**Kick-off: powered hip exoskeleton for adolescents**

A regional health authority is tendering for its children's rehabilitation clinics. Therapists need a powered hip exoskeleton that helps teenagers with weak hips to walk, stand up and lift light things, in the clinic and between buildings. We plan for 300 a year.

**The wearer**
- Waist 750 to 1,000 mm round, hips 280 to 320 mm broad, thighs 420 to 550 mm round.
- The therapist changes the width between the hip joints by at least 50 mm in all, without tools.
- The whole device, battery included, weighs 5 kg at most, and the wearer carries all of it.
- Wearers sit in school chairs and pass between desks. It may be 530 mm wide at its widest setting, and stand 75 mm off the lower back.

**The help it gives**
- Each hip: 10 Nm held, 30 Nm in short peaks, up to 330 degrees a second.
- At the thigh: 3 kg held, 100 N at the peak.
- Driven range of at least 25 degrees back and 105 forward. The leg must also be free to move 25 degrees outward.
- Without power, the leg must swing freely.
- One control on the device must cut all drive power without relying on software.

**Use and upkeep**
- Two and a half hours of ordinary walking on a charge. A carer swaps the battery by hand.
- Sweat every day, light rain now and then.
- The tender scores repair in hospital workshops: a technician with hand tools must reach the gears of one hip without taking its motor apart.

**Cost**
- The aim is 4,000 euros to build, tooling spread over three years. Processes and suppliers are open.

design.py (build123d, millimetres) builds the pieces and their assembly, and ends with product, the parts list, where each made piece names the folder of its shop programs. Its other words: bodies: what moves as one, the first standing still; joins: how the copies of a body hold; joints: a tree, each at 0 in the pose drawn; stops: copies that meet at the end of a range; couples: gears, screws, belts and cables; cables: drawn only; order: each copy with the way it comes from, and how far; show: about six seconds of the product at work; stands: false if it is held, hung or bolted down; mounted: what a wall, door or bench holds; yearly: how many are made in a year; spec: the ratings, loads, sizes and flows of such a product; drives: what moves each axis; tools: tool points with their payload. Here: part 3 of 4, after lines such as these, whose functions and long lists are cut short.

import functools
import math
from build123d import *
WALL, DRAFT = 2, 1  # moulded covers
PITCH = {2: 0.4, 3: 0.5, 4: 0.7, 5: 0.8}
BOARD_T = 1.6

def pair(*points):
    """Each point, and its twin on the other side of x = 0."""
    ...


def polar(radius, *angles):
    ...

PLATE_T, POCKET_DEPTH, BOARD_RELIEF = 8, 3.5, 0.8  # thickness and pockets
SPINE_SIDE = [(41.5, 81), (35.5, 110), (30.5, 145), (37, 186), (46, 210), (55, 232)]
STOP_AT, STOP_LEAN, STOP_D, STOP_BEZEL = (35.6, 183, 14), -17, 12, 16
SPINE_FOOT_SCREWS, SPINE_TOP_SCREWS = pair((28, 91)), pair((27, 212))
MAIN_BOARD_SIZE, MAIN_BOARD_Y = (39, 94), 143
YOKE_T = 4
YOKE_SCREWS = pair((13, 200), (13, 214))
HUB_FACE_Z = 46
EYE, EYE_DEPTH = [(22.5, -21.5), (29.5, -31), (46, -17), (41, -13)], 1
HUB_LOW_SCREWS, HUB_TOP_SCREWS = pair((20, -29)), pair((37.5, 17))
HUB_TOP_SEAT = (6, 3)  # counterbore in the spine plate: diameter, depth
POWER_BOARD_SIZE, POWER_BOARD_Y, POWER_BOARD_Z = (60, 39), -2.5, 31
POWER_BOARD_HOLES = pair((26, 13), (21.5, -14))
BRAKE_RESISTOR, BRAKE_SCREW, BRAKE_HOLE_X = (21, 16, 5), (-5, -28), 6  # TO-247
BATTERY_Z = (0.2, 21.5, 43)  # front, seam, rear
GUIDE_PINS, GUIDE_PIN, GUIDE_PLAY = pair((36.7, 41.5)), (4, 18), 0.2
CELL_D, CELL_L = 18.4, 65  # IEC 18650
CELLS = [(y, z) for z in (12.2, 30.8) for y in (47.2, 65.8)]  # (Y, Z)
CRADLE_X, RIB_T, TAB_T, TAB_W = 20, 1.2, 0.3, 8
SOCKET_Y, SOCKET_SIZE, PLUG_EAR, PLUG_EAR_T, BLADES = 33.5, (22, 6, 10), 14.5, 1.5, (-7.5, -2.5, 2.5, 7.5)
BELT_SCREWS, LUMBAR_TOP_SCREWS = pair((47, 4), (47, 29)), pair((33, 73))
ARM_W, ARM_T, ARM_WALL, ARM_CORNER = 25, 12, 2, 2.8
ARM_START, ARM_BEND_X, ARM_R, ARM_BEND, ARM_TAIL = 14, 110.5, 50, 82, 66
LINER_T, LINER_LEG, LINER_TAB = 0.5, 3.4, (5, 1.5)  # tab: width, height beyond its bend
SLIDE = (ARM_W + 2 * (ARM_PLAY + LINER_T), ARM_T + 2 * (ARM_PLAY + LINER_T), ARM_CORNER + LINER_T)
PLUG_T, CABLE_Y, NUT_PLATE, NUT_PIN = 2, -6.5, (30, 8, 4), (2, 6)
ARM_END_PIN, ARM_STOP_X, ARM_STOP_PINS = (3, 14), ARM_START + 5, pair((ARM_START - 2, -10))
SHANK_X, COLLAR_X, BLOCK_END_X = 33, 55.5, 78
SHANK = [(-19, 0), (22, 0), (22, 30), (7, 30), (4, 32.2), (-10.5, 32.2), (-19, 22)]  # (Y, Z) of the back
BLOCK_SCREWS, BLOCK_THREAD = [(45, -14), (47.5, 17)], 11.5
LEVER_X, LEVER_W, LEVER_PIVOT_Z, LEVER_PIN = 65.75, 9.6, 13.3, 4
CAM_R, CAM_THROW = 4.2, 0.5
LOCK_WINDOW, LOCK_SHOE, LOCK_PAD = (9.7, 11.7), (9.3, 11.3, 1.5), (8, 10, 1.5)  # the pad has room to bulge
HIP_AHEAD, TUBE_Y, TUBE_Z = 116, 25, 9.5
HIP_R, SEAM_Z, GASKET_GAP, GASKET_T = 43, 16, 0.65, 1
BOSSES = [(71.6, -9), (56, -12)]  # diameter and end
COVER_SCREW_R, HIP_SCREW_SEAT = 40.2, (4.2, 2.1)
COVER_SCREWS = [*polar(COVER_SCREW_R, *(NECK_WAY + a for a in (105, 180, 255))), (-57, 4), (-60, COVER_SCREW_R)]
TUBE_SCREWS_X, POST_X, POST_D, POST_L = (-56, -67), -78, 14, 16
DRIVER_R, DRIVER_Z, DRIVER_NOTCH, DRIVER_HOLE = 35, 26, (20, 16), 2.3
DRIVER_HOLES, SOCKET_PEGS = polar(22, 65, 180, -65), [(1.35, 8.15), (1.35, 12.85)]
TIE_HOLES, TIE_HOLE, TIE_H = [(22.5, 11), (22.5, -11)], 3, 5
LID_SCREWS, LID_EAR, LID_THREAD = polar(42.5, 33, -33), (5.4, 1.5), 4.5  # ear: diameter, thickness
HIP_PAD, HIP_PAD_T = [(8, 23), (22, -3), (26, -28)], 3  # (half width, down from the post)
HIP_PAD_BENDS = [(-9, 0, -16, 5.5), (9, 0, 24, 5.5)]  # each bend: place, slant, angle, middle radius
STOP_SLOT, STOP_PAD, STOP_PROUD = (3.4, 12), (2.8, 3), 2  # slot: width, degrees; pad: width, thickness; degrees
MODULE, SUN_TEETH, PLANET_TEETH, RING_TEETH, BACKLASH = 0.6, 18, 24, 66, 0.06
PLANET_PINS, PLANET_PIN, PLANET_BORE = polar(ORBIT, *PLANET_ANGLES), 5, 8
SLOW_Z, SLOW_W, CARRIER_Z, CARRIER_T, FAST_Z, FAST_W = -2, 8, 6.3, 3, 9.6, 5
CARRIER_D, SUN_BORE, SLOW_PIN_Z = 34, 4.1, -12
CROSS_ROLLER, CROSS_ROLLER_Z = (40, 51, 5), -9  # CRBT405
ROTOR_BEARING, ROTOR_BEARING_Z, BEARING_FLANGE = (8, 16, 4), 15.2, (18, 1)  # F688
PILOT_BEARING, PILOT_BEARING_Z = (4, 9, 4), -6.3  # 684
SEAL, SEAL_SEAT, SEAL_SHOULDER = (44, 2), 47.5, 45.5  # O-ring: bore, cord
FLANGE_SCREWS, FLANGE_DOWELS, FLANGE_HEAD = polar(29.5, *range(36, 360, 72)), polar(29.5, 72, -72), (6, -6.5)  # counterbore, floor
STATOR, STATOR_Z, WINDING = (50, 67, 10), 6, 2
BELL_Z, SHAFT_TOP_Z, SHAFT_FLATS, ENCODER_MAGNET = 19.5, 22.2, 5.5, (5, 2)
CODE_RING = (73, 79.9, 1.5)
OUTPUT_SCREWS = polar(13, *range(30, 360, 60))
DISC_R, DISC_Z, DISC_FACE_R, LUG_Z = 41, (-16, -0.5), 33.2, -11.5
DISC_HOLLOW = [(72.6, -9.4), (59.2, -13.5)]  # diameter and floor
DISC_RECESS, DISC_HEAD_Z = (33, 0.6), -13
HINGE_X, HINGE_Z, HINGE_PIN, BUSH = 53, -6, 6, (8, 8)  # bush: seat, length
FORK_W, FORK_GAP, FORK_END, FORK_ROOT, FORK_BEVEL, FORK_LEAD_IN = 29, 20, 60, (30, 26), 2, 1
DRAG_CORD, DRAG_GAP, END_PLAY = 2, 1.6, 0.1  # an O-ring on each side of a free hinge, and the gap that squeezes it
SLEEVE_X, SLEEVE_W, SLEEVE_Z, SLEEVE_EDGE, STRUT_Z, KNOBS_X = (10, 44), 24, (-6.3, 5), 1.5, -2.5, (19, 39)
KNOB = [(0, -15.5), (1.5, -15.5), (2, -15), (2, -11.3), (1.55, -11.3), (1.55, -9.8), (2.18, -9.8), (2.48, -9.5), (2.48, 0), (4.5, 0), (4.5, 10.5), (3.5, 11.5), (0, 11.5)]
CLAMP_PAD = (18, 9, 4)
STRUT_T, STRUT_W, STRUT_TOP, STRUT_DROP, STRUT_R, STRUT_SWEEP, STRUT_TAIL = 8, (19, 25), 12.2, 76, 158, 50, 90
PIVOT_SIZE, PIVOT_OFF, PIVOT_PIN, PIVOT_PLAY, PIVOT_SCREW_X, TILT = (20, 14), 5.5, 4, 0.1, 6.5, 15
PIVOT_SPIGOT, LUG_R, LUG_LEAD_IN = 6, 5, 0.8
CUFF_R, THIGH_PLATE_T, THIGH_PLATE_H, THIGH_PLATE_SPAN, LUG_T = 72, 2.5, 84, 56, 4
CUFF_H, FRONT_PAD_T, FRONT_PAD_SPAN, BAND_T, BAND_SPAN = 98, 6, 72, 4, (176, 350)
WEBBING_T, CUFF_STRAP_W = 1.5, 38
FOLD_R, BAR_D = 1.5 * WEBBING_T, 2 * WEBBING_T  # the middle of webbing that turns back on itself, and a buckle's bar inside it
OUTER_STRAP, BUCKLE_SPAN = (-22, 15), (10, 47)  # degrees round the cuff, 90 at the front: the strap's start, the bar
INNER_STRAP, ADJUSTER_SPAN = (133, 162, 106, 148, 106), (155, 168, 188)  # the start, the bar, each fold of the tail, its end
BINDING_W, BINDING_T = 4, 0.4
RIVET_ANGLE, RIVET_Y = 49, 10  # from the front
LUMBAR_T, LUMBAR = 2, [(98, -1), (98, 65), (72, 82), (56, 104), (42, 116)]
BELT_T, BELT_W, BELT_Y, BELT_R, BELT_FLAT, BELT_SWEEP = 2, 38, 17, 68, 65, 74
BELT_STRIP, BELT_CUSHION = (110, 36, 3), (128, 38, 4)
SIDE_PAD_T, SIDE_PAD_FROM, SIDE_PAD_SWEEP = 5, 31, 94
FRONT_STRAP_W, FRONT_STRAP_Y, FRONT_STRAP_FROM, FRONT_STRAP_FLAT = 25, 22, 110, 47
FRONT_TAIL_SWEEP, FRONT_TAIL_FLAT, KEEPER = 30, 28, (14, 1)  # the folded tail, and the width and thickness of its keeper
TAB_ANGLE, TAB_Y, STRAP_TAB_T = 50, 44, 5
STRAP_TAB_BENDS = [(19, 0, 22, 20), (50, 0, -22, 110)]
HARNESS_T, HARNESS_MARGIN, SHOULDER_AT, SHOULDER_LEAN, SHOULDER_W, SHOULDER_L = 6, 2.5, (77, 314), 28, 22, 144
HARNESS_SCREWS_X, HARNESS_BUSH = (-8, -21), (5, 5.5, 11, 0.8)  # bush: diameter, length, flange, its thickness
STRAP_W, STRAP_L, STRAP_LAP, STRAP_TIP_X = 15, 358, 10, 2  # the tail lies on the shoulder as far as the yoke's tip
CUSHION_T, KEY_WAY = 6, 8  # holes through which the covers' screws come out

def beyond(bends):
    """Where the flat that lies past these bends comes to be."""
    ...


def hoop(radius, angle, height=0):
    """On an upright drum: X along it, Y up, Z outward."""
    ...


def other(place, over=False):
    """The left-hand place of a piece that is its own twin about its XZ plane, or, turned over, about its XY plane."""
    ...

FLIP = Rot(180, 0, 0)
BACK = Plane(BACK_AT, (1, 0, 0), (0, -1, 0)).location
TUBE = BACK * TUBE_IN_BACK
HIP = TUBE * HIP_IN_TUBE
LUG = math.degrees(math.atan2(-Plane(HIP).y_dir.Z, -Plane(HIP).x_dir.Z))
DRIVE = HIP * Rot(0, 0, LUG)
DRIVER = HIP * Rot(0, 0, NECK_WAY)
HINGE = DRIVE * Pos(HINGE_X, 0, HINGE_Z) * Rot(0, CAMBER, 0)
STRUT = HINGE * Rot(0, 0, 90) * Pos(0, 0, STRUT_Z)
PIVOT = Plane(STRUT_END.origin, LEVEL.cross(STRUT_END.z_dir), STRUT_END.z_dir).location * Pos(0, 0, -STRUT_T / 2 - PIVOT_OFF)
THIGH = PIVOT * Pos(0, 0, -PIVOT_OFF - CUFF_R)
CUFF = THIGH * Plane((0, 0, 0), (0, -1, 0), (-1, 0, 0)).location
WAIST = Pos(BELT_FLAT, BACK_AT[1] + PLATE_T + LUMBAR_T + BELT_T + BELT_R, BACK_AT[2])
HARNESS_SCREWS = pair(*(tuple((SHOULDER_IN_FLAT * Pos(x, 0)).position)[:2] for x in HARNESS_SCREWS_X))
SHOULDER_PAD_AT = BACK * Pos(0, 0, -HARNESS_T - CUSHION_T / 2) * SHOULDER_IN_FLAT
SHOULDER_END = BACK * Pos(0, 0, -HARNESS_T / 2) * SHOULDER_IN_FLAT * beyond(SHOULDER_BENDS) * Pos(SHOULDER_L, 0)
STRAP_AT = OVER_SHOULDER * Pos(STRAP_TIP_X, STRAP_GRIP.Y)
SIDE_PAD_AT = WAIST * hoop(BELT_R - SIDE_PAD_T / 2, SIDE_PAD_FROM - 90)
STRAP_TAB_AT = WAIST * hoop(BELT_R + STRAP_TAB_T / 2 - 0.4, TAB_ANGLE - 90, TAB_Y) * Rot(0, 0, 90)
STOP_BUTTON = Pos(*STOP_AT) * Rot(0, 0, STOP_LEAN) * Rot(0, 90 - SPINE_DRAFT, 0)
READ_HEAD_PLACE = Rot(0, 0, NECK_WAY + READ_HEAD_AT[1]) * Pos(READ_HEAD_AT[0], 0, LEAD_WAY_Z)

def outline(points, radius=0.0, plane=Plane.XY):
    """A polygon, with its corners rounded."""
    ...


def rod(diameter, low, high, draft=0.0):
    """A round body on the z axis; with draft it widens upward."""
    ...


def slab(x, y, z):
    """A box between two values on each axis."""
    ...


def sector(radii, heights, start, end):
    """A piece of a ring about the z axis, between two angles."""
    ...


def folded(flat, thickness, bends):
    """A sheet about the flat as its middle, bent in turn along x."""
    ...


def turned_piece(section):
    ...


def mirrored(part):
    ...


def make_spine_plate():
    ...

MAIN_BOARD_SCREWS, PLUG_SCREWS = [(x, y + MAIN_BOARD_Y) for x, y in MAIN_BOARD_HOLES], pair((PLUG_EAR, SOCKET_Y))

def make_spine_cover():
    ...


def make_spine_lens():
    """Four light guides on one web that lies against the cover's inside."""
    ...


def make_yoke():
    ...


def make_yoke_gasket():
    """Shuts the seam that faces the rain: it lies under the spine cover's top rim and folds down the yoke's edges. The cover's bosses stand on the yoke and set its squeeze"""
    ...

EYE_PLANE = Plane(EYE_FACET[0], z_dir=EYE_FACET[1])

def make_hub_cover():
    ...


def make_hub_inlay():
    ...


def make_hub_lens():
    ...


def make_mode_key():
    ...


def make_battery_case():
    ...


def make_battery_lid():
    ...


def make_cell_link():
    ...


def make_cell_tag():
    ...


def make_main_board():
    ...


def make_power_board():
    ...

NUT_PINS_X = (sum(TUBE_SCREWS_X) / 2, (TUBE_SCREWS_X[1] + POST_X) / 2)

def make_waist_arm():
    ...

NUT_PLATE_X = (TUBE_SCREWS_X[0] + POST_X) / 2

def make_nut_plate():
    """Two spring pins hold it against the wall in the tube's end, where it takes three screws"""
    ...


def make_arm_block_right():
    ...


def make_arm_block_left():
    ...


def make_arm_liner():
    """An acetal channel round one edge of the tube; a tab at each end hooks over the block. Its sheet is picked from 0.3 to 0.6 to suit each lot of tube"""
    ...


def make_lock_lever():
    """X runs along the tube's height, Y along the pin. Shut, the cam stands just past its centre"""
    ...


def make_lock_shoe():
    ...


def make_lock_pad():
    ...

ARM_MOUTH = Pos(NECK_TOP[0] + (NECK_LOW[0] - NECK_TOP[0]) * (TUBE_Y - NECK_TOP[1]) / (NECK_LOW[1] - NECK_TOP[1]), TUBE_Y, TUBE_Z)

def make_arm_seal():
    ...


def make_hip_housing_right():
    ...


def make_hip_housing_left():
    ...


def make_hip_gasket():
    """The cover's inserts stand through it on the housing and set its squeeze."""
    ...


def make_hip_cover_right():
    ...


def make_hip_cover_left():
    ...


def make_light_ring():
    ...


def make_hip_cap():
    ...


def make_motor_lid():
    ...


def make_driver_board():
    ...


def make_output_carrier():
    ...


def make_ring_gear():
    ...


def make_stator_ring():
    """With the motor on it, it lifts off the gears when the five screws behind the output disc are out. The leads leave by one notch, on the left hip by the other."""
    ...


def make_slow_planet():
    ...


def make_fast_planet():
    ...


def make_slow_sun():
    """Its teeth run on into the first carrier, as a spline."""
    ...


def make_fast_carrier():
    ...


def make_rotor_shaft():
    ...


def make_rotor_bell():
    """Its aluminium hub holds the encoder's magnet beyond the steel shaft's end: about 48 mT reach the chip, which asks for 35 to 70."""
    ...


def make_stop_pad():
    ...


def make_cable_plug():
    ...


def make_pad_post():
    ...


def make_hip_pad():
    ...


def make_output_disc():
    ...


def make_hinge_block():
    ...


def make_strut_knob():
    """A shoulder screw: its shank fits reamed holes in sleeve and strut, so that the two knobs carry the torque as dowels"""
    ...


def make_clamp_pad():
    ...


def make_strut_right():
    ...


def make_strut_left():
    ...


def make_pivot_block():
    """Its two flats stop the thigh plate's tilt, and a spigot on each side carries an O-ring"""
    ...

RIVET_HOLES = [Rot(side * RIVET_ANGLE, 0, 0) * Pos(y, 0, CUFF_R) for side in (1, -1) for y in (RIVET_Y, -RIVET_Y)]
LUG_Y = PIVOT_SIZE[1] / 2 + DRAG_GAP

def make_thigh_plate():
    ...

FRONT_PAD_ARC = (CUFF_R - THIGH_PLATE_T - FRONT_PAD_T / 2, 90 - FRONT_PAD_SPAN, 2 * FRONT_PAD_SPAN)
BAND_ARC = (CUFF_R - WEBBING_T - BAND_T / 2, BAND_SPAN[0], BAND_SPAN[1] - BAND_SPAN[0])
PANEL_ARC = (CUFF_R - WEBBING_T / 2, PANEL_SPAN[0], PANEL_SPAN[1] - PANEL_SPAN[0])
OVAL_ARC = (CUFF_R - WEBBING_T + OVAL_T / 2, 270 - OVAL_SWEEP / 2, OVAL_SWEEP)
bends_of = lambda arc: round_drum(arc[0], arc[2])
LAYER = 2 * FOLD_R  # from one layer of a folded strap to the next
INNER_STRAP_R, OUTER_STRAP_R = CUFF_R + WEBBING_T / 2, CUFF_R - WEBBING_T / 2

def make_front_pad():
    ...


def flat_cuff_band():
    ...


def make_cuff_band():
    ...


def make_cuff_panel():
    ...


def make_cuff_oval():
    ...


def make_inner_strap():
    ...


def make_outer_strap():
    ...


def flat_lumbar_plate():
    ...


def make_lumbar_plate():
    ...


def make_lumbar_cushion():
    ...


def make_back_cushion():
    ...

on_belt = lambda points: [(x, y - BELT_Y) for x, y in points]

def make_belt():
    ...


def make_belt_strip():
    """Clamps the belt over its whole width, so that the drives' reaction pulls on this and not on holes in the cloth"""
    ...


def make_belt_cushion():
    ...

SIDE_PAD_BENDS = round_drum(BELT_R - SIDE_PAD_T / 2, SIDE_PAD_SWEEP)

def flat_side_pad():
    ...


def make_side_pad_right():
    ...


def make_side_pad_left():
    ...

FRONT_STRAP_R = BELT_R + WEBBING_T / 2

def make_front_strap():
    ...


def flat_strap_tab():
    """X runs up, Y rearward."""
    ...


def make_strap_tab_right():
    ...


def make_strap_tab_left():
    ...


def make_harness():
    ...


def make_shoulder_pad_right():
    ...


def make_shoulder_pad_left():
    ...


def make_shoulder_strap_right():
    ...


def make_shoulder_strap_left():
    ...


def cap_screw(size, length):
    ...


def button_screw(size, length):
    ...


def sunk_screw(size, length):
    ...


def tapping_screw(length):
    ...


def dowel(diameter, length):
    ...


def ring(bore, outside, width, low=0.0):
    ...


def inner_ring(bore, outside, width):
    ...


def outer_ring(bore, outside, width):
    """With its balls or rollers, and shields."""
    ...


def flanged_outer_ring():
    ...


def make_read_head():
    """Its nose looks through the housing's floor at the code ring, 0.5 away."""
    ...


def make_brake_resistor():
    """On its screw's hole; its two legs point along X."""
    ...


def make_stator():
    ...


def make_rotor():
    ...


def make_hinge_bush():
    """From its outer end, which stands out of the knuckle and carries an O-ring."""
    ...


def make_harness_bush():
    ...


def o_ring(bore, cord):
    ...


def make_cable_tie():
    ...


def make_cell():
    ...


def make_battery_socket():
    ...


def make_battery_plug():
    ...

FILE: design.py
def make_protection_board():
    with BuildPart() as piece:
        add(slab((-19, 19), (-1.5, 0), (0, 28)))
        with GridLocations(8, 1, 4, 1):
            add(slab((-2.6, 2.6), (0, 1.2), (17, 23)))
        add(slab((-5, 5), (0, 1.2), (5, 11)))
    return piece.part


def make_stop_switch():
    r, bezel = STOP_D / 2, STOP_BEZEL / 2
    return turned_piece([(0, -17), (r - 1, -17), (r - 1, -13), (r, -12), (r, 0.45), (bezel, 0.45), (bezel, 1.2), (bezel - 1.6, 2), (5, 2), (5, 1.2), (4.7, 1.2), (4.7, 2.6), (0, 2.9)])


def make_rivet():
    grip, head = THIGH_PLATE_T + WEBBING_T, [(1.5, 0), (2.62, 0), (2.1, 0.9), (1.1, 1.6), (0, 1.8)]
    return turned_piece([(r, -grip - z) for r, z in reversed(head)] + head)


def make_cuff_buckle():
    """A curved side-release buckle for 38 mm webbing, shut; its tongue is riveted to the thigh plate."""
    (start, end), bar, half = BUCKLE_SPAN, OUTER_STRAP[1], CUFF_STRAP_W / 2 + 0.5
    with BuildPart() as piece:
        add(sector((CUFF_R, CUFF_R + 8), (-23, 23), start, end - 11))
        fillet(piece.edges().filter_by(lambda e: math.hypot(*tuple(e.position_at(0.5))[:2]) > CUFF_R + 7), 2)
        add(sector((CUFF_R, CUFF_R + WEBBING_T), (-18, 18), end - 12, end))
        add(sector((CUFF_R - 1, CUFF_R + LAYER), (-half, half), start - 1, bar), mode=Mode.SUBTRACT)
        add(sector((CUFF_R - 1, CUFF_R + 9), (-half, half), bar - 1.5, bar + 3), mode=Mode.SUBTRACT)
        add(Pos(*polar(OUTER_STRAP_R + FOLD_R, bar)[0]) * rod(BAR_D, -half - 1, half + 1))
        add([sector((CUFF_R + 2, CUFF_R + 9), (side * 23 - 2.5, side * 23 + 2.5), start + 11, start + 21) for side in (1, -1)], mode=Mode.SUBTRACT)
        add([hoop(CUFF_R, 90 - RIVET_ANGLE, y) * rod(3.1, -1, 3) for y in (RIVET_Y, -RIVET_Y)], mode=Mode.SUBTRACT)
    return piece.part


def make_cuff_adjuster():
    """A curved ladder lock for 38 mm webbing; its tongue is sewn on the band"""
    (start, frame, end), bar, half, seat = ADJUSTER_SPAN, INNER_STRAP[1], CUFF_STRAP_W / 2 + 0.5, CUFF_R - WEBBING_T
    with BuildPart() as piece:
        add(sector((CUFF_R, CUFF_R + 7.5), (-half - 3, half + 3), start, frame))
        add(sector((CUFF_R - 1, CUFF_R + LAYER + WEBBING_T), (-half, half), start - 1, bar), mode=Mode.SUBTRACT)
        add(sector((CUFF_R - 1, CUFF_R + 9), (-half, half), bar - 3, bar + 3.5), mode=Mode.SUBTRACT)
        add(Pos(*polar(INNER_STRAP_R + FOLD_R, bar)[0]) * rod(BAR_D, -half - 1, half + 1))
        add(sector((seat + BINDING_T, seat + 2), (-half, half), frame - 2, end))
        add(sector((seat, seat + 1), (-half, half), end - 6, end))
    return piece.part


def make_belt_buckle():
    """A side-release buckle for 25 mm webbing, shut, with a bar and a gripping lip for each strap"""
    bar, width, top = BELT_FLAT - FRONT_STRAP_FLAT, FRONT_STRAP_W + 1, LAYER + WEBBING_T / 2
    with BuildPart() as piece:
        add(slab((-bar - 10, bar + 10), (-width / 2 - 3, width / 2 + 3), (-WEBBING_T, top + 2.5)))
        fillet(piece.edges(), 1)
        with Locations(pair((bar, 0))):
            Box(10, width, 30, mode=Mode.SUBTRACT)
        with Locations(pair((bar + 10, 0, top))):
            Box(12, width, 10, align=(Align.CENTER, Align.CENTER, Align.MAX), mode=Mode.SUBTRACT)
        with Locations(pair((bar, 0, FOLD_R))):
            Cylinder(BAR_D / 2, width + 2, rotation=(90, 0, 0))
        with Locations([(0, side * (width / 2 + 6)) for side in (1, -1)]):
            Cylinder(8, 30, mode=Mode.SUBTRACT)
    return piece.part


def make_strap_keeper():
    """An elastic loop round the four layers of a front strap; X runs along the strap"""
    (length, wall), width = KEEPER, FRONT_STRAP_W + 0.4
    with BuildPart() as piece:
        with BuildSketch(Plane.YZ):
            with Locations((0, 1.5 * LAYER)):
                RectangleRounded(width + 2 * wall, 3 * LAYER + WEBBING_T + 2 * wall, wall + 0.2)
                RectangleRounded(width, 3 * LAYER + WEBBING_T, 0.2, mode=Mode.SUBTRACT)
        extrude(amount=length / 2, both=True)
    return piece.part


def make_strap_adjuster():
    """A cam buckle round the pad's end; its toothed lever bites the webbing."""
    low, high = -HARNESS_T / 2 - WEBBING_T, HARNESS_T / 2
    with BuildPart() as piece:
        add(slab((-9, -1), (-SHOULDER_W / 2 - 2, SHOULDER_W / 2 + 2), (low - 2.5, high + 1.5)))
        fillet(piece.edges().filter_by(Axis.X), 2)
        add(slab((-10, 0), (-SHOULDER_W / 2 - 0.1, SHOULDER_W / 2 + 0.1), (low, high)), mode=Mode.SUBTRACT)
        add(slab((-2, 4), (-STRAP_W / 2, STRAP_W / 2), (low - 3.5, low - 1.5)))
        with Locations((-5, 0, low - 1.2)):
            Cylinder(1.5, STRAP_W, rotation=(90, 0, 0))
    return piece.part


def binding(flat, thickness, bends=(), within=None):
    """Tape that is folded round the edge of a flat piece, or of as much of it as lies within a face."""
    edge = Face(flat.outer_wire())
    frame = Face(edge.outer_wire().offset_2d(BINDING_T)) - Face(edge.outer_wire().offset_2d(-BINDING_W))
    with BuildPart() as piece:
        add(folded(frame & within if within else frame, thickness + 2 * BINDING_T, bends))
        add(folded(edge, thickness, bends), mode=Mode.SUBTRACT)
    return piece.part


def make_lumbar_binding():
    """From the spine plate to the belt."""
    foot = BELT_Y + BELT_W / 2 + 0.5
    return binding(flat_lumbar_plate(), LUMBAR_T, within=outline([(SPINE_SIDE[1][0] + 1, 130), (SPINE_SIDE[1][0] + 1, 105), (80, foot), (110, foot), (110, 130)]))


def make_cuff_binding():
    return binding(flat_cuff_band(), BAND_T, bends_of(BAND_ARC))


@functools.cache
def make_side_binding_right():
    return binding(flat_side_pad(), SIDE_PAD_T, SIDE_PAD_BENDS)


def make_side_binding_left():
    return mirrored(make_side_binding_right())


@functools.cache
def make_tab_binding_right():
    return binding(flat_strap_tab(), STRAP_TAB_T, STRAP_TAB_BENDS)


def make_tab_binding_left():
    return mirrored(make_tab_binding_right())


# ================================================================ Assembly
def both(places, piece, over=False):
    """The copies on the right, then those on the left."""
    places = places if isinstance(places, list) else [places]
    return [place * piece for place in places + [other(place, over) for place in places]]


def spread(frame, points, z, turn=Location()):
    return [frame * Pos(x, y, z) * turn for x, y in points]


ALONG_X, ALONG_Y = Rot(0, 90, 0), Rot(-90, 0, 0)
LEVER_AXLE = TUBE * Pos(LEVER_X, 0, LEVER_PIVOT_Z) * Rot(0, 0, 90)
UNDER_CAM = TUBE * Pos(LEVER_X, 0, LEVER_PIVOT_Z - CAM_R - CAM_THROW)
MESH = Rot(0, 0, 180 / PLANET_TEETH)
CELL_END = lambda side, y, z: BACK * Plane.YZ.location * Pos(y, z, side * (CELL_L + TAB_T) / 2)
CELL_MIDDLE = [sum(c) / len(CELLS) for c in zip(*CELLS)]
PAD_SEAT = HIP * Pos(POST_X, TUBE_Y, -POST_L)
LUMBAR_SEATS = spread(BACK, LUMBAR_TOP_SCREWS, -PLATE_T - LUMBAR_T, FLIP)
BELT_FACE = BACK * Pos(0, BELT_Y, -PLATE_T - LUMBAR_T - BELT_T)
LINERS = [TUBE * Pos((SHANK_X + BLOCK_END_X) / 2, 0) * turn * ALONG_Y * Pos(0, 0, (SLIDE[0] - LINER_T) / 2) for turn in (Location(), FLIP)]
STOP_PADS = [DRIVE * Pos(0, 0, DISC_HOLLOW[1][1] + STOP_PAD[1] / 2) * turn for turn in (Location(), FLIP)]
either_side = lambda frame, y: [frame * turn * ALONG_Y * Pos(0, 0, y) for turn in (Location(), FLIP)]
on_cuff = lambda arc: CUFF * hoop(*arc[:2])

if __name__ == "__main__":
    assembly = Compound(children=[
        BACK * make_spine_plate(),  # Spine plate-1
        BACK * make_spine_cover(),  # Spine cover-1
        BACK * make_spine_lens(),  # Spine lens-1
        BACK * STOP_BUTTON * make_stop_switch(),  # Stop switch-1
        BACK * Pos(0, MAIN_BOARD_Y) * make_main_board(),  # Main board-1
        *[p * button_screw(3, 6) for p in spread(BACK, MAIN_BOARD_SCREWS, BOARD_T)],  # Board screw
        BACK * make_yoke(),  # Yoke-1
        *[p * button_screw(4, 10) for p in spread(BACK, YOKE_SCREWS, YOKE_T)],  # Yoke screw
        BACK * Pos(0, 0, YOKE_T + GASKET_T / 2) * make_yoke_gasket(),  # Yoke gasket-1
        BACK * make_hub_cover(),  # Hub cover-1
        *both(BACK * EYE_PLANE.offset(-EYE_DEPTH / 2).location, make_hub_inlay(), over=True),  # Hub inlay
        BACK * Pos(0, 0, HUB_FACE_Z - WALL / 2) * make_hub_lens(),  # Hub lens-1
        BACK * make_mode_key(),  # Mode key-1
        BACK * Pos(0, POWER_BOARD_Y, POWER_BOARD_Z) * make_power_board(),  # Power board-1
        *[p * tapping_screw(6.5) for p in spread(BACK * Pos(0, POWER_BOARD_Y), POWER_BOARD_HOLES, POWER_BOARD_Z, FLIP)],  # Power board screw
        BACK * Pos(*BRAKE_SCREW) * make_brake_resistor(),  # Brake resistor-1
        BACK * Pos(*BRAKE_SCREW, BRAKE_RESISTOR[2]) * button_screw(3, 10),  # Resistor screw-1
        *[p * ring(3, 4, 4, -4) for p in spread(BACK, SPINE_FOOT_SCREWS, 0, FLIP) + spread(BACK, SPINE_TOP_SCREWS, YOKE_T, FLIP)],  # Spine insert
        *[p * ring(3, 4, 4, -4) for p in spread(BACK, HUB_LOW_SCREWS, 0, FLIP) + spread(BACK, HUB_TOP_SCREWS, SHANK[2][1], FLIP)],  # Hub insert
        *[p * sunk_screw(3, 14) for p in spread(BACK, SPINE_FOOT_SCREWS + HUB_LOW_SCREWS, -PLATE_T, FLIP)],  # Cover screw
        *[p * sunk_screw(3, 18) for p in spread(BACK, SPINE_TOP_SCREWS, -PLATE_T, FLIP)],  # Top cover screw
        *[p * cap_screw(3, 40) for p in spread(BACK, HUB_TOP_SCREWS, HUB_TOP_SEAT[1] - PLATE_T, FLIP)],  # Long cover screw
        BACK * make_battery_case(),  # Battery case-1
        BACK * make_battery_lid(),  # Battery lid-1
        *[CELL_END(0, *at) * turn * Pos(0, 0, -CELL_L / 2) * make_cell() for at, turn in zip(CELLS, (Location(), FLIP, FLIP, Location()))],  # Cell
        *[p * make_cell_link() for p in (CELL_END(1, CELL_MIDDLE[0], CELLS[0][1]), CELL_END(1, CELL_MIDDLE[0], CELLS[2][1]), CELL_END(-1, CELLS[1][0], CELL_MIDDLE[1]) * Rot(0, 0, 90))],  # Cell link
        *[CELL_END(-1, *at) * Rot(0, 0, 180) * make_cell_tag() for at in CELLS[::2]],  # Cell tag

        BACK * Pos(0, SOCKET_Y, BATTERY_Z[0]) * make_battery_socket(),  # Battery socket-1
        BACK * Pos(0, SOCKET_Y, BATTERY_Z[0] + SOCKET_SIZE[2]) * make_protection_board(),  # Protection board-1
        BACK * Pos(0, SOCKET_Y, -POCKET_DEPTH) * make_battery_plug(),  # Battery plug-1
        *[p * cap_screw(2, 5) for p in spread(BACK, PLUG_SCREWS, PLUG_EAR_T - POCKET_DEPTH)],  # Plug screw
        *[p * dowel(*GUIDE_PIN) for p in spread(BACK, GUIDE_PINS, -PLATE_T)],  # Guide pin

        TUBE * make_arm_block_right(),  # Arm block right-1
        other(TUBE) * make_arm_block_left(),  # Arm block left-1
        *both(LINERS, make_arm_liner()),  # Arm liner
        *both(spread(BACK, BLOCK_SCREWS, -PLATE_T, FLIP), sunk_screw(5, 18)),  # Block screw
        *both(spread(BACK, ARM_STOP_PINS[:1], -PLATE_T), dowel(4, 30)),  # Arm stop pin
        *both(UNDER_CAM * Pos(0, 0, -LOCK_SHOE[2] / 2), make_lock_shoe()),  # Lock shoe
        *both(UNDER_CAM * Pos(0, 0, -LOCK_SHOE[2] - LOCK_PAD[2] / 2), make_lock_pad()),  # Lock pad
        *both(LEVER_AXLE, make_lock_lever()),  # Lock lever
        *both(LEVER_AXLE * ALONG_Y * Pos(0, 0, -10), dowel(LEVER_PIN, 20)),  # Lever pin
        *both(TUBE, make_waist_arm()),  # Waist arm
        *both(TUBE * Pos(ARM_STOP_X, 0, 0.2 - ARM_T / 2), ring(1.8, ARM_END_PIN[0] + 0.04, ARM_END_PIN[1])),  # Arm end pin

        HIP * make_hip_housing_right(),  # Hip housing right-1
        other(HIP) * make_hip_housing_left(),  # Hip housing left-1
        *both(spread(HIP, [(x, TUBE_Y) for x in TUBE_SCREWS_X], 0, FLIP), sunk_screw(4, 10)),  # Arm screw
        *both(HIP * Pos(NUT_PLATE_X, TUBE_Y, TUBE_Z + ARM_WALL + (NUT_PLATE[2] - ARM_T) / 2), make_nut_plate()),  # Nut plate
        *both(spread(HIP, [(x, TUBE_Y) for x in NUT_PINS_X], TUBE_Z - ARM_T / 2 + 0.2), ring(1.2, NUT_PIN[0] + 0.04, NUT_PIN[1])),  # Nut pin
        *both(HIP * ARM_MOUTH, make_arm_seal(), over=True),  # Arm seal
        *both([p * ALONG_X for p in (HIP * Pos(ARM_TAIL - HIP_AHEAD - PLUG_T / 2, TUBE_Y, TUBE_Z), TUBE * Pos(ARM_START + PLUG_T / 2, 0))], make_cable_plug(), over=True),  # Cable plug
        *both(PAD_SEAT, make_pad_post()),  # Pad post
        *both(PAD_SEAT * Rot(0, 0, LUG) * Pos(0, 0, -HIP_PAD_T / 2) * beyond(HIP_PAD_BENDS[:1]).inverse(), make_hip_pad()),  # Hip pad
        *both(PAD_SEAT * Pos(0, 0, -HIP_PAD_T) * FLIP, button_screw(4, 30)),  # Pad screw
        *both(HIP * READ_HEAD_PLACE, make_read_head()),  # Read head
        *both(HIP * Pos(0, 0, SEAM_Z + GASKET_GAP / 2), make_hip_gasket(), over=True),  # Hip gasket
        HIP * make_hip_cover_right(),  # Hip cover right-1
        other(HIP) * make_hip_cover_left(),  # Hip cover left-1
        *both(spread(HIP, COVER_SCREWS, SEAM_Z, FLIP), ring(2, 3, 4, -4)),  # Hip insert
        *both(spread(HIP, COVER_SCREWS, HIP_SCREW_SEAT[1], FLIP), cap_screw(2, 18)),  # Hip screw
        *both(HIP, make_light_ring()),  # Light ring
        *both(DRIVER, make_hip_cap()),  # Hip cap
        *both(DRIVER, make_motor_lid()),  # Motor lid
        *both(spread(DRIVER, LID_SCREWS, SEAM_Z + LID_EAR[1]), cap_screw(2, 5)),  # Lid screw
        *both(DRIVER * Pos(0, 0, DRIVER_Z), make_driver_board()),  # Driver board
        *both(spread(DRIVER, DRIVER_HOLES, DRIVER_Z + BOARD_T), tapping_screw(6)),  # Driver screw
        *both(DRIVER * Pos(TIE_HOLES[0][0], 0, DRIVER_Z + TIE_H / 2), make_cable_tie()),  # Cable tie

        *both(DRIVE * Pos(0, 0, CROSS_ROLLER_Z), outer_ring(*CROSS_ROLLER)),  # Output bearing outer ring
        *both(DRIVE * Pos(0, 0, CROSS_ROLLER_Z), inner_ring(*CROSS_ROLLER)),  # Output bearing inner ring
        *both(DRIVE * Pos(0, 0, BOSSES[1][1] + SEAL[1] / 2), o_ring(*SEAL)),  # Output seal
        *both(DRIVE, make_output_carrier()),  # Output carrier
        *both(spread(DRIVE, PLANET_PINS, SLOW_PIN_Z), dowel(PLANET_PIN, SLOW_Z + SLOW_W - SLOW_PIN_Z)),  # Slow pin
        *both(spread(DRIVE, PLANET_PINS, SLOW_Z), ring(PLANET_PIN + 0.04, PLANET_BORE - 0.04, SLOW_W)),  # Needle cage
        *both(spread(DRIVE, PLANET_PINS, SLOW_Z, MESH), make_slow_planet()),  # Slow planet
        *both(DRIVE * Pos(0, 0, SLOW_Z), make_slow_sun()),  # Slow sun
        *both(DRIVE * Pos(0, 0, CARRIER_Z), make_fast_carrier()),  # Fast carrier
        *both(spread(DRIVE, PLANET_PINS, CARRIER_Z), dowel(PLANET_PIN, CARRIER_T + FAST_W)),  # Fast pin
        *both(spread(DRIVE, PLANET_PINS, FAST_Z), ring(PLANET_PIN + 0.04, PLANET_BORE + 0.03, FAST_W)),  # Planet bush
        *both(spread(DRIVE, PLANET_PINS, FAST_Z, MESH), make_fast_planet()),  # Fast planet
        *both(DRIVE, make_ring_gear()),  # Ring gear
        *both(DRIVE, make_stator_ring()),  # Stator ring
        *both(spread(DRIVE, FLANGE_SCREWS, FLANGE_HEAD[1], FLIP), button_screw(3, 10)),  # Flange screw
        *both(spread(DRIVE, FLANGE_DOWELS, BOSSES[0][1] + 0.5), dowel(3, 10)),  # Flange dowel
        *both(DRIVE * Pos(0, 0, STATOR_Z), make_stator()),  # Stator
        *both(DRIVE * Pos(0, 0, STATOR_Z), make_rotor()),  # Rotor
        *both(DRIVE, make_rotor_bell()),  # Rotor bell
        *both(DRIVE, make_rotor_shaft()),  # Rotor shaft
        *both(DRIVE * Pos(0, 0, ROTOR_BEARING_Z), flanged_outer_ring()),  # Rotor bearing outer ring
        *both(DRIVE * Pos(0, 0, ROTOR_BEARING_Z), inner_ring(*ROTOR_BEARING)),  # Rotor bearing inner ring
        *both(DRIVE * Pos(0, 0, PILOT_BEARING_Z), outer_ring(*PILOT_BEARING)),  # Pilot bearing outer ring
        *both(DRIVE * Pos(0, 0, PILOT_BEARING_Z), inner_ring(*PILOT_BEARING)),  # Pilot bearing inner ring
        *both(DRIVE * Pos(0, 0, BELL_Z - 0.3), ring(ROTOR_BEARING[0] + 0.1, 10.5, 0.3)),  # Rotor shim
        *both(DRIVE * Pos(0, 0, SHAFT_TOP_Z), dowel(*ENCODER_MAGNET)),  # Encoder magnet

        *both(DRIVE, make_output_disc()),  # Output disc
        *both(spread(DRIVE, OUTPUT_SCREWS, DISC_HEAD_Z, FLIP), cap_screw(3, 10)),  # Output screw
        *both(STOP_PADS, make_stop_pad(), over=True),  # Stop pad
        *both(DRIVE * Pos(0, 0, DISC_Z[1] - CODE_RING[2]), ring(*CODE_RING)),  # Code ring
        *both(HINGE * ALONG_Y * Pos(0, 0, -14), dowel(HINGE_PIN, 28)),  # Hinge pin
        *both(either_side(HINGE, FORK_GAP / 2 - END_PLAY), make_hinge_bush()),  # Hinge bush
        *both(either_side(HINGE, (FORK_GAP - DRAG_GAP) / 2), o_ring(BUSH[0], DRAG_CORD)),  # Hinge ring
        *both(HINGE, make_hinge_block()),  # Hinge block
        *both(spread(HINGE, [(x, 0) for x in KNOBS_X], SLEEVE_Z[1]), make_strut_knob()),  # Strut knob
        *both(spread(HINGE, [(x, 0) for x in KNOBS_X], STRUT_Z - (STRUT_T + CLAMP_PAD[2]) / 2), make_clamp_pad()),  # Clamp pad
        STRUT * make_strut_right(),  # Strut right-1
        other(STRUT) * make_strut_left(),  # Strut left-1
        *both(PIVOT, make_pivot_block()),  # Pivot block
        *both(spread(PIVOT, pair((PIVOT_SCREW_X, 0)), PIVOT_OFF + STRUT_T), button_screw(3, 14)),  # Pivot screw
        *both(PIVOT * ALONG_Y * Pos(0, 0, -12), dowel(PIVOT_PIN, 24)),  # Pivot pin
        *both(either_side(PIVOT, LUG_Y - DRAG_GAP / 2), o_ring(PIVOT_SPIGOT, DRAG_CORD)),  # Pivot ring
        *both(THIGH, make_thigh_plate()),  # Thigh plate
        *both([THIGH * place * Pos(0, 0, WEBBING_T) for place in RIVET_HOLES], make_rivet()),  # Cuff rivet
        *both(on_cuff(FRONT_PAD_ARC), make_front_pad()),  # Front pad
        *both(on_cuff(BAND_ARC), make_cuff_band()),  # Cuff band
        *both(on_cuff(PANEL_ARC), make_cuff_panel()),  # Cuff panel
        *both(on_cuff(OVAL_ARC), make_cuff_oval()),  # Cuff oval
        *both(on_cuff(BAND_ARC), make_cuff_binding()),  # Cuff binding
        *both(on_cuff((INNER_STRAP_R, INNER_STRAP[0])), make_inner_strap()),  # Inner strap
        *both(on_cuff((OUTER_STRAP_R, OUTER_STRAP[0])), make_outer_strap()),  # Outer strap
        *both(CUFF, make_cuff_adjuster(), over=True),  # Cuff adjuster
        *both(CUFF, make_cuff_buckle(), over=True),  # Cuff buckle

        BACK * Pos(0, 0, -PLATE_T - LUMBAR_T / 2) * make_lumbar_plate(),  # Lumbar plate-1
        *both(BACK * Pos(0, 0, -PLATE_T - LUMBAR_T / 2), make_lumbar_binding(), over=True),  # Lumbar binding
        BACK * Pos(0, BELT_Y, -PLATE_T - LUMBAR_T - BELT_T / 2) * make_belt(),  # Belt-1
        *[p * ring(4.3, 9, 0.8) for p in LUMBAR_SEATS],  # Lumbar washer
        *[p * Pos(0, 0, 0.8) * button_screw(4, 8) for p in LUMBAR_SEATS],  # Lumbar screw
        BELT_FACE * make_belt_strip(),  # Belt strip-1
        *[p * sunk_screw(3, 12) for p in spread(BELT_FACE, on_belt(BELT_SCREWS), -BELT_STRIP[2], FLIP)],  # Belt screw
        BELT_FACE * Pos(0, 0, -BELT_STRIP[2] - BELT_CUSHION[2] / 2) * make_belt_cushion(),  # Belt cushion-1
        BACK * Pos(0, 0, -PLATE_T - LUMBAR_T - CUSHION_T / 2) * make_lumbar_cushion(),  # Lumbar cushion-1
        BACK * Pos(0, 0, -PLATE_T - CUSHION_T / 2) * make_back_cushion(),  # Back cushion-1
        SIDE_PAD_AT * make_side_pad_right(),  # Side pad right-1
        other(SIDE_PAD_AT) * make_side_pad_left(),  # Side pad left-1
        SIDE_PAD_AT * make_side_binding_right(),  # Side binding right-1
        other(SIDE_PAD_AT) * make_side_binding_left(),  # Side binding left-1
        STRAP_TAB_AT * make_tab_binding_right(),  # Tab binding right-1
        other(STRAP_TAB_AT) * make_tab_binding_left(),  # Tab binding left-1
        STRAP_TAB_AT * make_strap_tab_right(),  # Strap tab right-1
        other(STRAP_TAB_AT) * make_strap_tab_left(),  # Strap tab left-1
        *both(WAIST * hoop(FRONT_STRAP_R, FRONT_STRAP_FROM - 90, FRONT_STRAP_Y), make_front_strap()),  # Front strap
        *both(WAIST * hoop(FRONT_STRAP_R, 90, FRONT_STRAP_Y) * Pos(FRONT_TAIL_FLAT / 2, 0), make_strap_keeper()),  # Strap keeper
        WAIST * hoop(FRONT_STRAP_R, 90, FRONT_STRAP_Y) * Pos(BELT_FLAT, 0) * make_belt_buckle(),  # Belt buckle-1
        BACK * Pos(0, 0, -HARNESS_T / 2) * make_harness(),  # Harness-1
        *[p * make_harness_bush() for p in spread(BACK, HARNESS_SCREWS, 0, FLIP)],  # Harness bush
        *[p * button_screw(3, 10) for p in spread(BACK, HARNESS_SCREWS, -HARNESS_BUSH[1] - HARNESS_BUSH[3], FLIP)],  # Harness screw
        SHOULDER_PAD_AT * make_shoulder_pad_right(),  # Shoulder pad right-1
        other(SHOULDER_PAD_AT) * make_shoulder_pad_left(),  # Shoulder pad left-1
        STRAP_AT * make_shoulder_strap_right(),  # Shoulder strap right-1
        other(STRAP_AT) * make_shoulder_strap_left(),  # Shoulder strap left-1
        *both(SHOULDER_END, make_strap_adjuster()),  # Strap adjuster
    ])

# ================================================================ Product
RED, GOLD, BLACK, CLOTH, TRIM, LIT = "#a81c28 paint", "#d6c294 paint", "#141414 paint", "#1b1b1b cloth", "#101012 cloth", "#f4f8ff plastic"
AL, AL_HARD, GEAR_STEEL = "aluminium 6061-T6", "aluminium 7075-T6", "case-hardening steel 16MnCr5"
MADE = {
    "Spine plate": (AL_HARD, GOLD), "Spine cover": ("PC-ABS", RED), "Spine lens": ("resin", LIT), "Yoke": (AL_HARD, "#77706c paint"),
    "Hub cover": ("PC-ABS", GOLD), "Hub inlay": ("acrylic", "#8c1420 plastic"), "Hub lens": ("acrylic", LIT), "Mode key": ("rubber CR", "#c8383c rubber"),
    "Battery case": ("PC-ABS V0", GOLD), "Battery lid": ("PC-ABS V0", GOLD), "Cell link": ("steel DC01", "steel"), "Cell tag": ("steel DC01", "steel"),
    "Main board": ("FR4", "green"), "Power board": ("FR4", "green"), "Driver board": ("FR4", "green"),
    "Arm block right": (AL, BLACK), "Arm block left": (AL, BLACK), "Lock lever": (AL, BLACK), "Lock pad": ("rubber NBR", "black rubber"),
    "Lock shoe": ("stainless steel 304", "steel"), "Shoulder pad right": ("foam", CLOTH), "Shoulder pad left": ("foam", CLOTH),
    "Waist arm": (AL, RED), "Hip housing right": (AL, GOLD), "Hip housing left": (AL, GOLD), "Hip cover right": ("PC-ABS", GOLD), "Hip cover left": ("PC-ABS", GOLD),
    "Hip gasket": ("foam", "#d6c294 rubber"), "Light ring": ("acrylic", LIT), "Hip cap": ("PC-ABS", RED), "Cable plug": ("rubber EPDM", "black rubber"),
    "Nut plate": ("mild steel S235", "zinc steel"), "Pad post": (AL, RED), "Hip pad": ("aluminium 5052-H32", RED), "Stop pad": ("rubber NBR", "black rubber"),
    "Output carrier": (AL_HARD, "dark grey aluminium"), "Ring gear": ("alloy steel 42CrMo4", "steel"), "Stator ring": (AL, "aluminium"), "Rotor bell": (AL, "aluminium"),
    "Slow planet": (GEAR_STEEL, "steel"), "Fast planet": (GEAR_STEEL, "steel"), "Slow sun": (GEAR_STEEL, "steel"), "Rotor shaft": (GEAR_STEEL, "steel"),
    "Fast carrier": ("alloy steel 42CrMo4", "steel"), "Output disc": (AL_HARD, RED), "Hinge block": (AL_HARD, RED), "Strut knob": ("alloy steel 42CrMo4", RED), "Clamp pad": ("mild steel S235", RED),
    "Strut right": (AL, RED), "Strut left": (AL, RED), "Pivot block": (AL, RED), "Thigh plate": ("PA6-GF30", "#a81c28 plastic"),
    "Front pad": ("foam", CLOTH), "Cuff band": ("fabric", CLOTH), "Cuff panel": ("fabric", "#262624 cloth"), "Cuff oval": ("fabric", "#332e2c cloth"),
    "Inner strap": ("fabric", CLOTH), "Outer strap": ("fabric", CLOTH), "Lumbar plate": ("PC", "#1b1b1b plastic"), "Belt": ("fabric", CLOTH),
    "Lumbar cushion": ("foam", CLOTH), "Back cushion": ("foam", CLOTH), "Side pad right": ("fabric", "#22282c cloth"), "Side pad left": ("fabric", "#22282c cloth"),
    "Strap tab right": ("fabric", CLOTH), "Strap tab left": ("fabric", CLOTH), "Front strap": ("fabric", CLOTH), "Harness": ("fabric", CLOTH),
    "Shoulder strap right": ("fabric", CLOTH), "Shoulder strap left": ("fabric", CLOTH), "Belt strip": (AL, "aluminium"), "Belt cushion": ("foam", CLOTH),
    "Arm liner": ("acetal (POM)", "#1b1b1b plastic"), "Arm seal": ("rubber EPDM", "black rubber"), "Motor lid": ("PBT-GF30", "black plastic"), "Yoke gasket": ("foam", "black rubber"),
}
# Screws in metal are set with medium thread-locker. It also seals the output carrier's tapped holes, and under their heads the screws that pass through the hip housing.
STANDARD = {
    "Board screw": "ISO7380 M3x6", "Yoke screw": "ISO7380 M4x10", "Harness screw": "ISO7380 M3x10", "Lumbar screw": "ISO7380 M4x8", "Belt screw": "ISO10642 M3x12",
    "Lumbar washer": "ISO7089 M4", "Power board screw": "TAPPING 2.2x6.5", "Driver screw": "TAPPING 2.2x6", "Spine insert": "INSERT M3x4", "Hub insert": "INSERT M3x4",
    "Hip insert": "INSERT M2x4", "Cover screw": "ISO10642 M3x14", "Top cover screw": "ISO10642 M3x18", "Long cover screw": "ISO4762 M3x40", "Cuff rivet": "RIVET 3x4",
    "Plug screw": "ISO4762 M2x5", "Block screw": "ISO10642 M5x18", "Lever pin": "ISO2338 4x20", "Arm screw": "ISO10642 M4x10",
    "Pad screw": "ISO7380 M4x30", "Hip screw": "ISO4762 M2x18", "Flange screw": "ISO7380 M3x10", "Flange dowel": "ISO2338 3x10", "Output seal": "ORING 44x2",
    "Resistor screw": "ISO7380 M3x10", "Lid screw": "ISO4762 M2x5", "Guide pin": "ISO2338 4x18", "Hinge ring": "ORING 8x2", "Pivot ring": "ORING 6x2",
    "Pilot bearing outer ring": "BEARING 684", "Pilot bearing inner ring": "BEARING 684",
    "Output screw": "ISO4762 M3x10", "Pivot screw": "ISO7380 M3x14", "Pivot pin": "ISO2338 4x24",
}
MOTOR, OUTPUT_BEARING = "frameless outer-rotor brushless motor 74 x 10, 14.4 V 120 W, 0.09 Nm/A, with thermistor", "crossed-roller bearing CRBT405 40x51x5"
FLANGED_BEARING, TAPE = "flanged ball bearing F688 8x16x4", "polyester binding tape, sold by the metre"
UNITS = {  # what it is sold as, material, finish, grams
    "Stator": (MOTOR, "copper", "copper", 112), "Rotor": (MOTOR, "steel", "dark steel", 52),
    "Output bearing outer ring": (OUTPUT_BEARING, "bearing steel 100Cr6", "steel", 14), "Output bearing inner ring": (OUTPUT_BEARING, "bearing steel 100Cr6", "steel", 9),
    "Slow pin": ("hardened dowel pin 5x18, ISO 8734", "bearing steel 100Cr6", "steel", 2.7), "Fast pin": ("hardened dowel pin 5x8, ISO 8734", "bearing steel 100Cr6", "steel", 1.2),
    "Rotor bearing outer ring": (FLANGED_BEARING, "bearing steel 100Cr6", "steel", 2.5), "Rotor bearing inner ring": (FLANGED_BEARING, "bearing steel 100Cr6", "steel", 1.1),
    "Code ring": ("two-track magnetic code ring 73x80x1.5 on a stainless carrier", "stainless steel 430", "dark steel", 7),
    "Encoder magnet": ("NdFeB disc magnet 5x2, N35H, diametrically magnetised, nickel-plated", "steel", "steel", 0.3),
    "Read head": ("absolute magnetic encoder read head, 3.3 V, SPI, potted, with lead", "PA6", "black plastic", 1.5),
    "Brake resistor": ("thick-film power resistor 3.3 ohm 100 W, TO-247, insulated back", "bakelite", "black plastic", 4),
    "Nut pin": ("spring pin 2x6, ISO 8752", "spring steel", "dark steel", 0.1), "Hinge pin": ("hardened dowel pin 6x28, ISO 8734 C1", "stainless steel 420", "steel", 6),
    "Arm stop pin": ("hardened dowel pin 4x30, ISO 8734", "bearing steel 100Cr6", "steel", 2.9),
    "Arm end pin": ("spring pin 3x14, ISO 8752", "spring steel", "dark steel", 0.5), "Cable tie": ("cable tie 2.5 mm", "PA6", "black plastic", 0.1),
    "Harness bush": ("flanged spacer bush for M3, 5x5.5", "stainless steel 304", "dark steel", 1),
    "Needle cage": ("needle roller cage K5x8x8", "bearing steel 100Cr6", "steel", 1),
    "Planet bush": ("sintered bronze bush 5x8x5", "sintered bronze", "bronze", 1), "Rotor shim": ("shim ring 8x10.5x0.3", "steel", "steel", 0.1),
    "Hinge bush": ("steel-backed PTFE bush 6x8x8, ISO 3547", "steel DC01", "#4a4a30 paint", 1.3), "Stop switch": ("latching push switch 12 mm, snap-in, 24 V 2 A, IP65", "PA6", "#303236 plastic", 6),
    "Lumbar binding": (TAPE, "fabric", TRIM, 0.4), "Cuff binding": (TAPE, "fabric", TRIM, 2), "Side binding right": (TAPE, "fabric", TRIM, 1.5),
    "Side binding left": (TAPE, "fabric", TRIM, 1.5), "Tab binding right": (TAPE, "fabric", TRIM, 0.8), "Tab binding left": (TAPE, "fabric", TRIM, 0.8),
    "Strap keeper": ("elastic keeper loop for 25 mm webbing", "fabric", CLOTH, 1), "Cuff adjuster": ("curved ladder lock 38 mm with sewing tongue", "acetal (POM)", "black plastic", 6),
    "Battery socket": ("battery blade socket with floating contacts, 4 poles, 15 A", "PA6", "black plastic", 3), "Battery plug": ("battery blade plug, 4 poles, 15 A, with lead", "PA6", "black plastic", 4),
    "Protection board": ("4S lithium protection module 15 A with balancer and thermistor", "FR4", "green plastic", 6),
    "Cell": ("lithium-ion cell 18650, 3.6 V 3.5 Ah, 10 A, 15 A in pulses", "steel DC01", "#2a6fb0 plastic", 48), "Cuff buckle": ("curved side-release buckle 38 mm", "acetal (POM)", "black plastic", 13),
    "Belt buckle": ("side-release buckle 25 mm, adjustable at both ends", "acetal (POM)", "black plastic", 11), "Strap adjuster": ("cam buckle clip 15 mm", "acetal (POM)", "black plastic", 2),
}
pieces = {name: {"folder": name.lower().replace(" ", "_"), "material": material, "finish": finish} for name, (material, finish) in MADE.items()}
pieces |= {name: {"bought": sold} for name, sold in STANDARD.items()}
pieces |= {name: {"bought": sold, "material": material, "finish": finish, "grams": grams} for name, (sold, material, finish, grams) in UNITS.items()}
pieces["Output screw"]["finish"] = "stainless steel"
pieces["Harness screw"]["finish"] = MADE["Yoke"][1]
pieces["Strut knob"]["threads"] = [{"male": True, "d": 4, "pitch": PITCH[4], "from": [0, 0, KNOB[3][1]], "to": [0, 0, KNOB[0][1]]}]
pieces["Clamp pad"]["threads"] = [{"male": False, "d": 4, "pitch": PITCH[4], "from": [0, 0, CLAMP_PAD[2] / 2], "to": [0, 0, -CLAMP_PAD[2] / 2]}]

# Copies of a piece on each side, where there is more than one.
PER_SIDE = {"Block screw": 2, "Arm liner": 2, "Arm screw": 2, "Nut pin": 2, "Cable plug": 2, "Stop pad": 2, "Hip insert": 5, "Hip screw": 5, "Lid screw": 2, "Driver screw": 3,
            "Slow pin": 3, "Needle cage": 3, "Slow planet": 3, "Fast pin": 3, "Planet bush": 3, "Fast planet": 3, "Flange screw": 5, "Flange dowel": 2, "Output screw": 6,
            "Hinge bush": 2, "Hinge ring": 2, "Strut knob": 2, "Clamp pad": 2, "Pivot screw": 2, "Pivot ring": 2, "Cuff rivet": 4}
X, Y, Z = Vector(1, 0, 0), Vector(0, 1, 0), Vector(0, 0, 1)
bodies, joins, joints, stops, couples, drives, tools, cables, limb_order, harness_order = {"frame": ["Spine plate-1"]}, [], [], [], [], [], [], [], [], []


def numbered(name, count):
    return [f"{name}-{k + 1}" for k in range(count)]


def at(frame, point=(0, 0, 0), hand=1):
    """A point of a frame on the right, or with hand = -1 its twin on the left."""
    p = (frame * Pos(*point)).position
    return [hand * p.X, p.Y, p.Z]


def way(frame, direction, hand=1):
    return [b - a for a, b in zip(at(frame, hand=hand), at(frame, direction, hand))]


def put(names, frame, direction, travel, hand=1):
    return {"put": names, "from": way(frame, direction, hand), "travel": travel}


def group(name, first, *steps):
    return {"group": name, "steps": [{"put": first}, *steps]}


def cable(diameter, finish, *runs, hand=1):
    """Each run: a body, a frame, and points in it."""
    spots = [(body, at(frame, p, hand)) for body, frame, *points in runs for p in points]
    near = lambda k: Vector(spots[min(max(k, 0), len(spots) - 1)][1])
    unit = lambda v: v.normalized() if v.length else v
    return {"d": diameter, "finish": finish,
            "through": [[body, p, list(unit(unit(near(k + 1) - near(k)) + unit(near(k) - near(k - 1))))] for k, (body, p) in enumerate(spots)]}
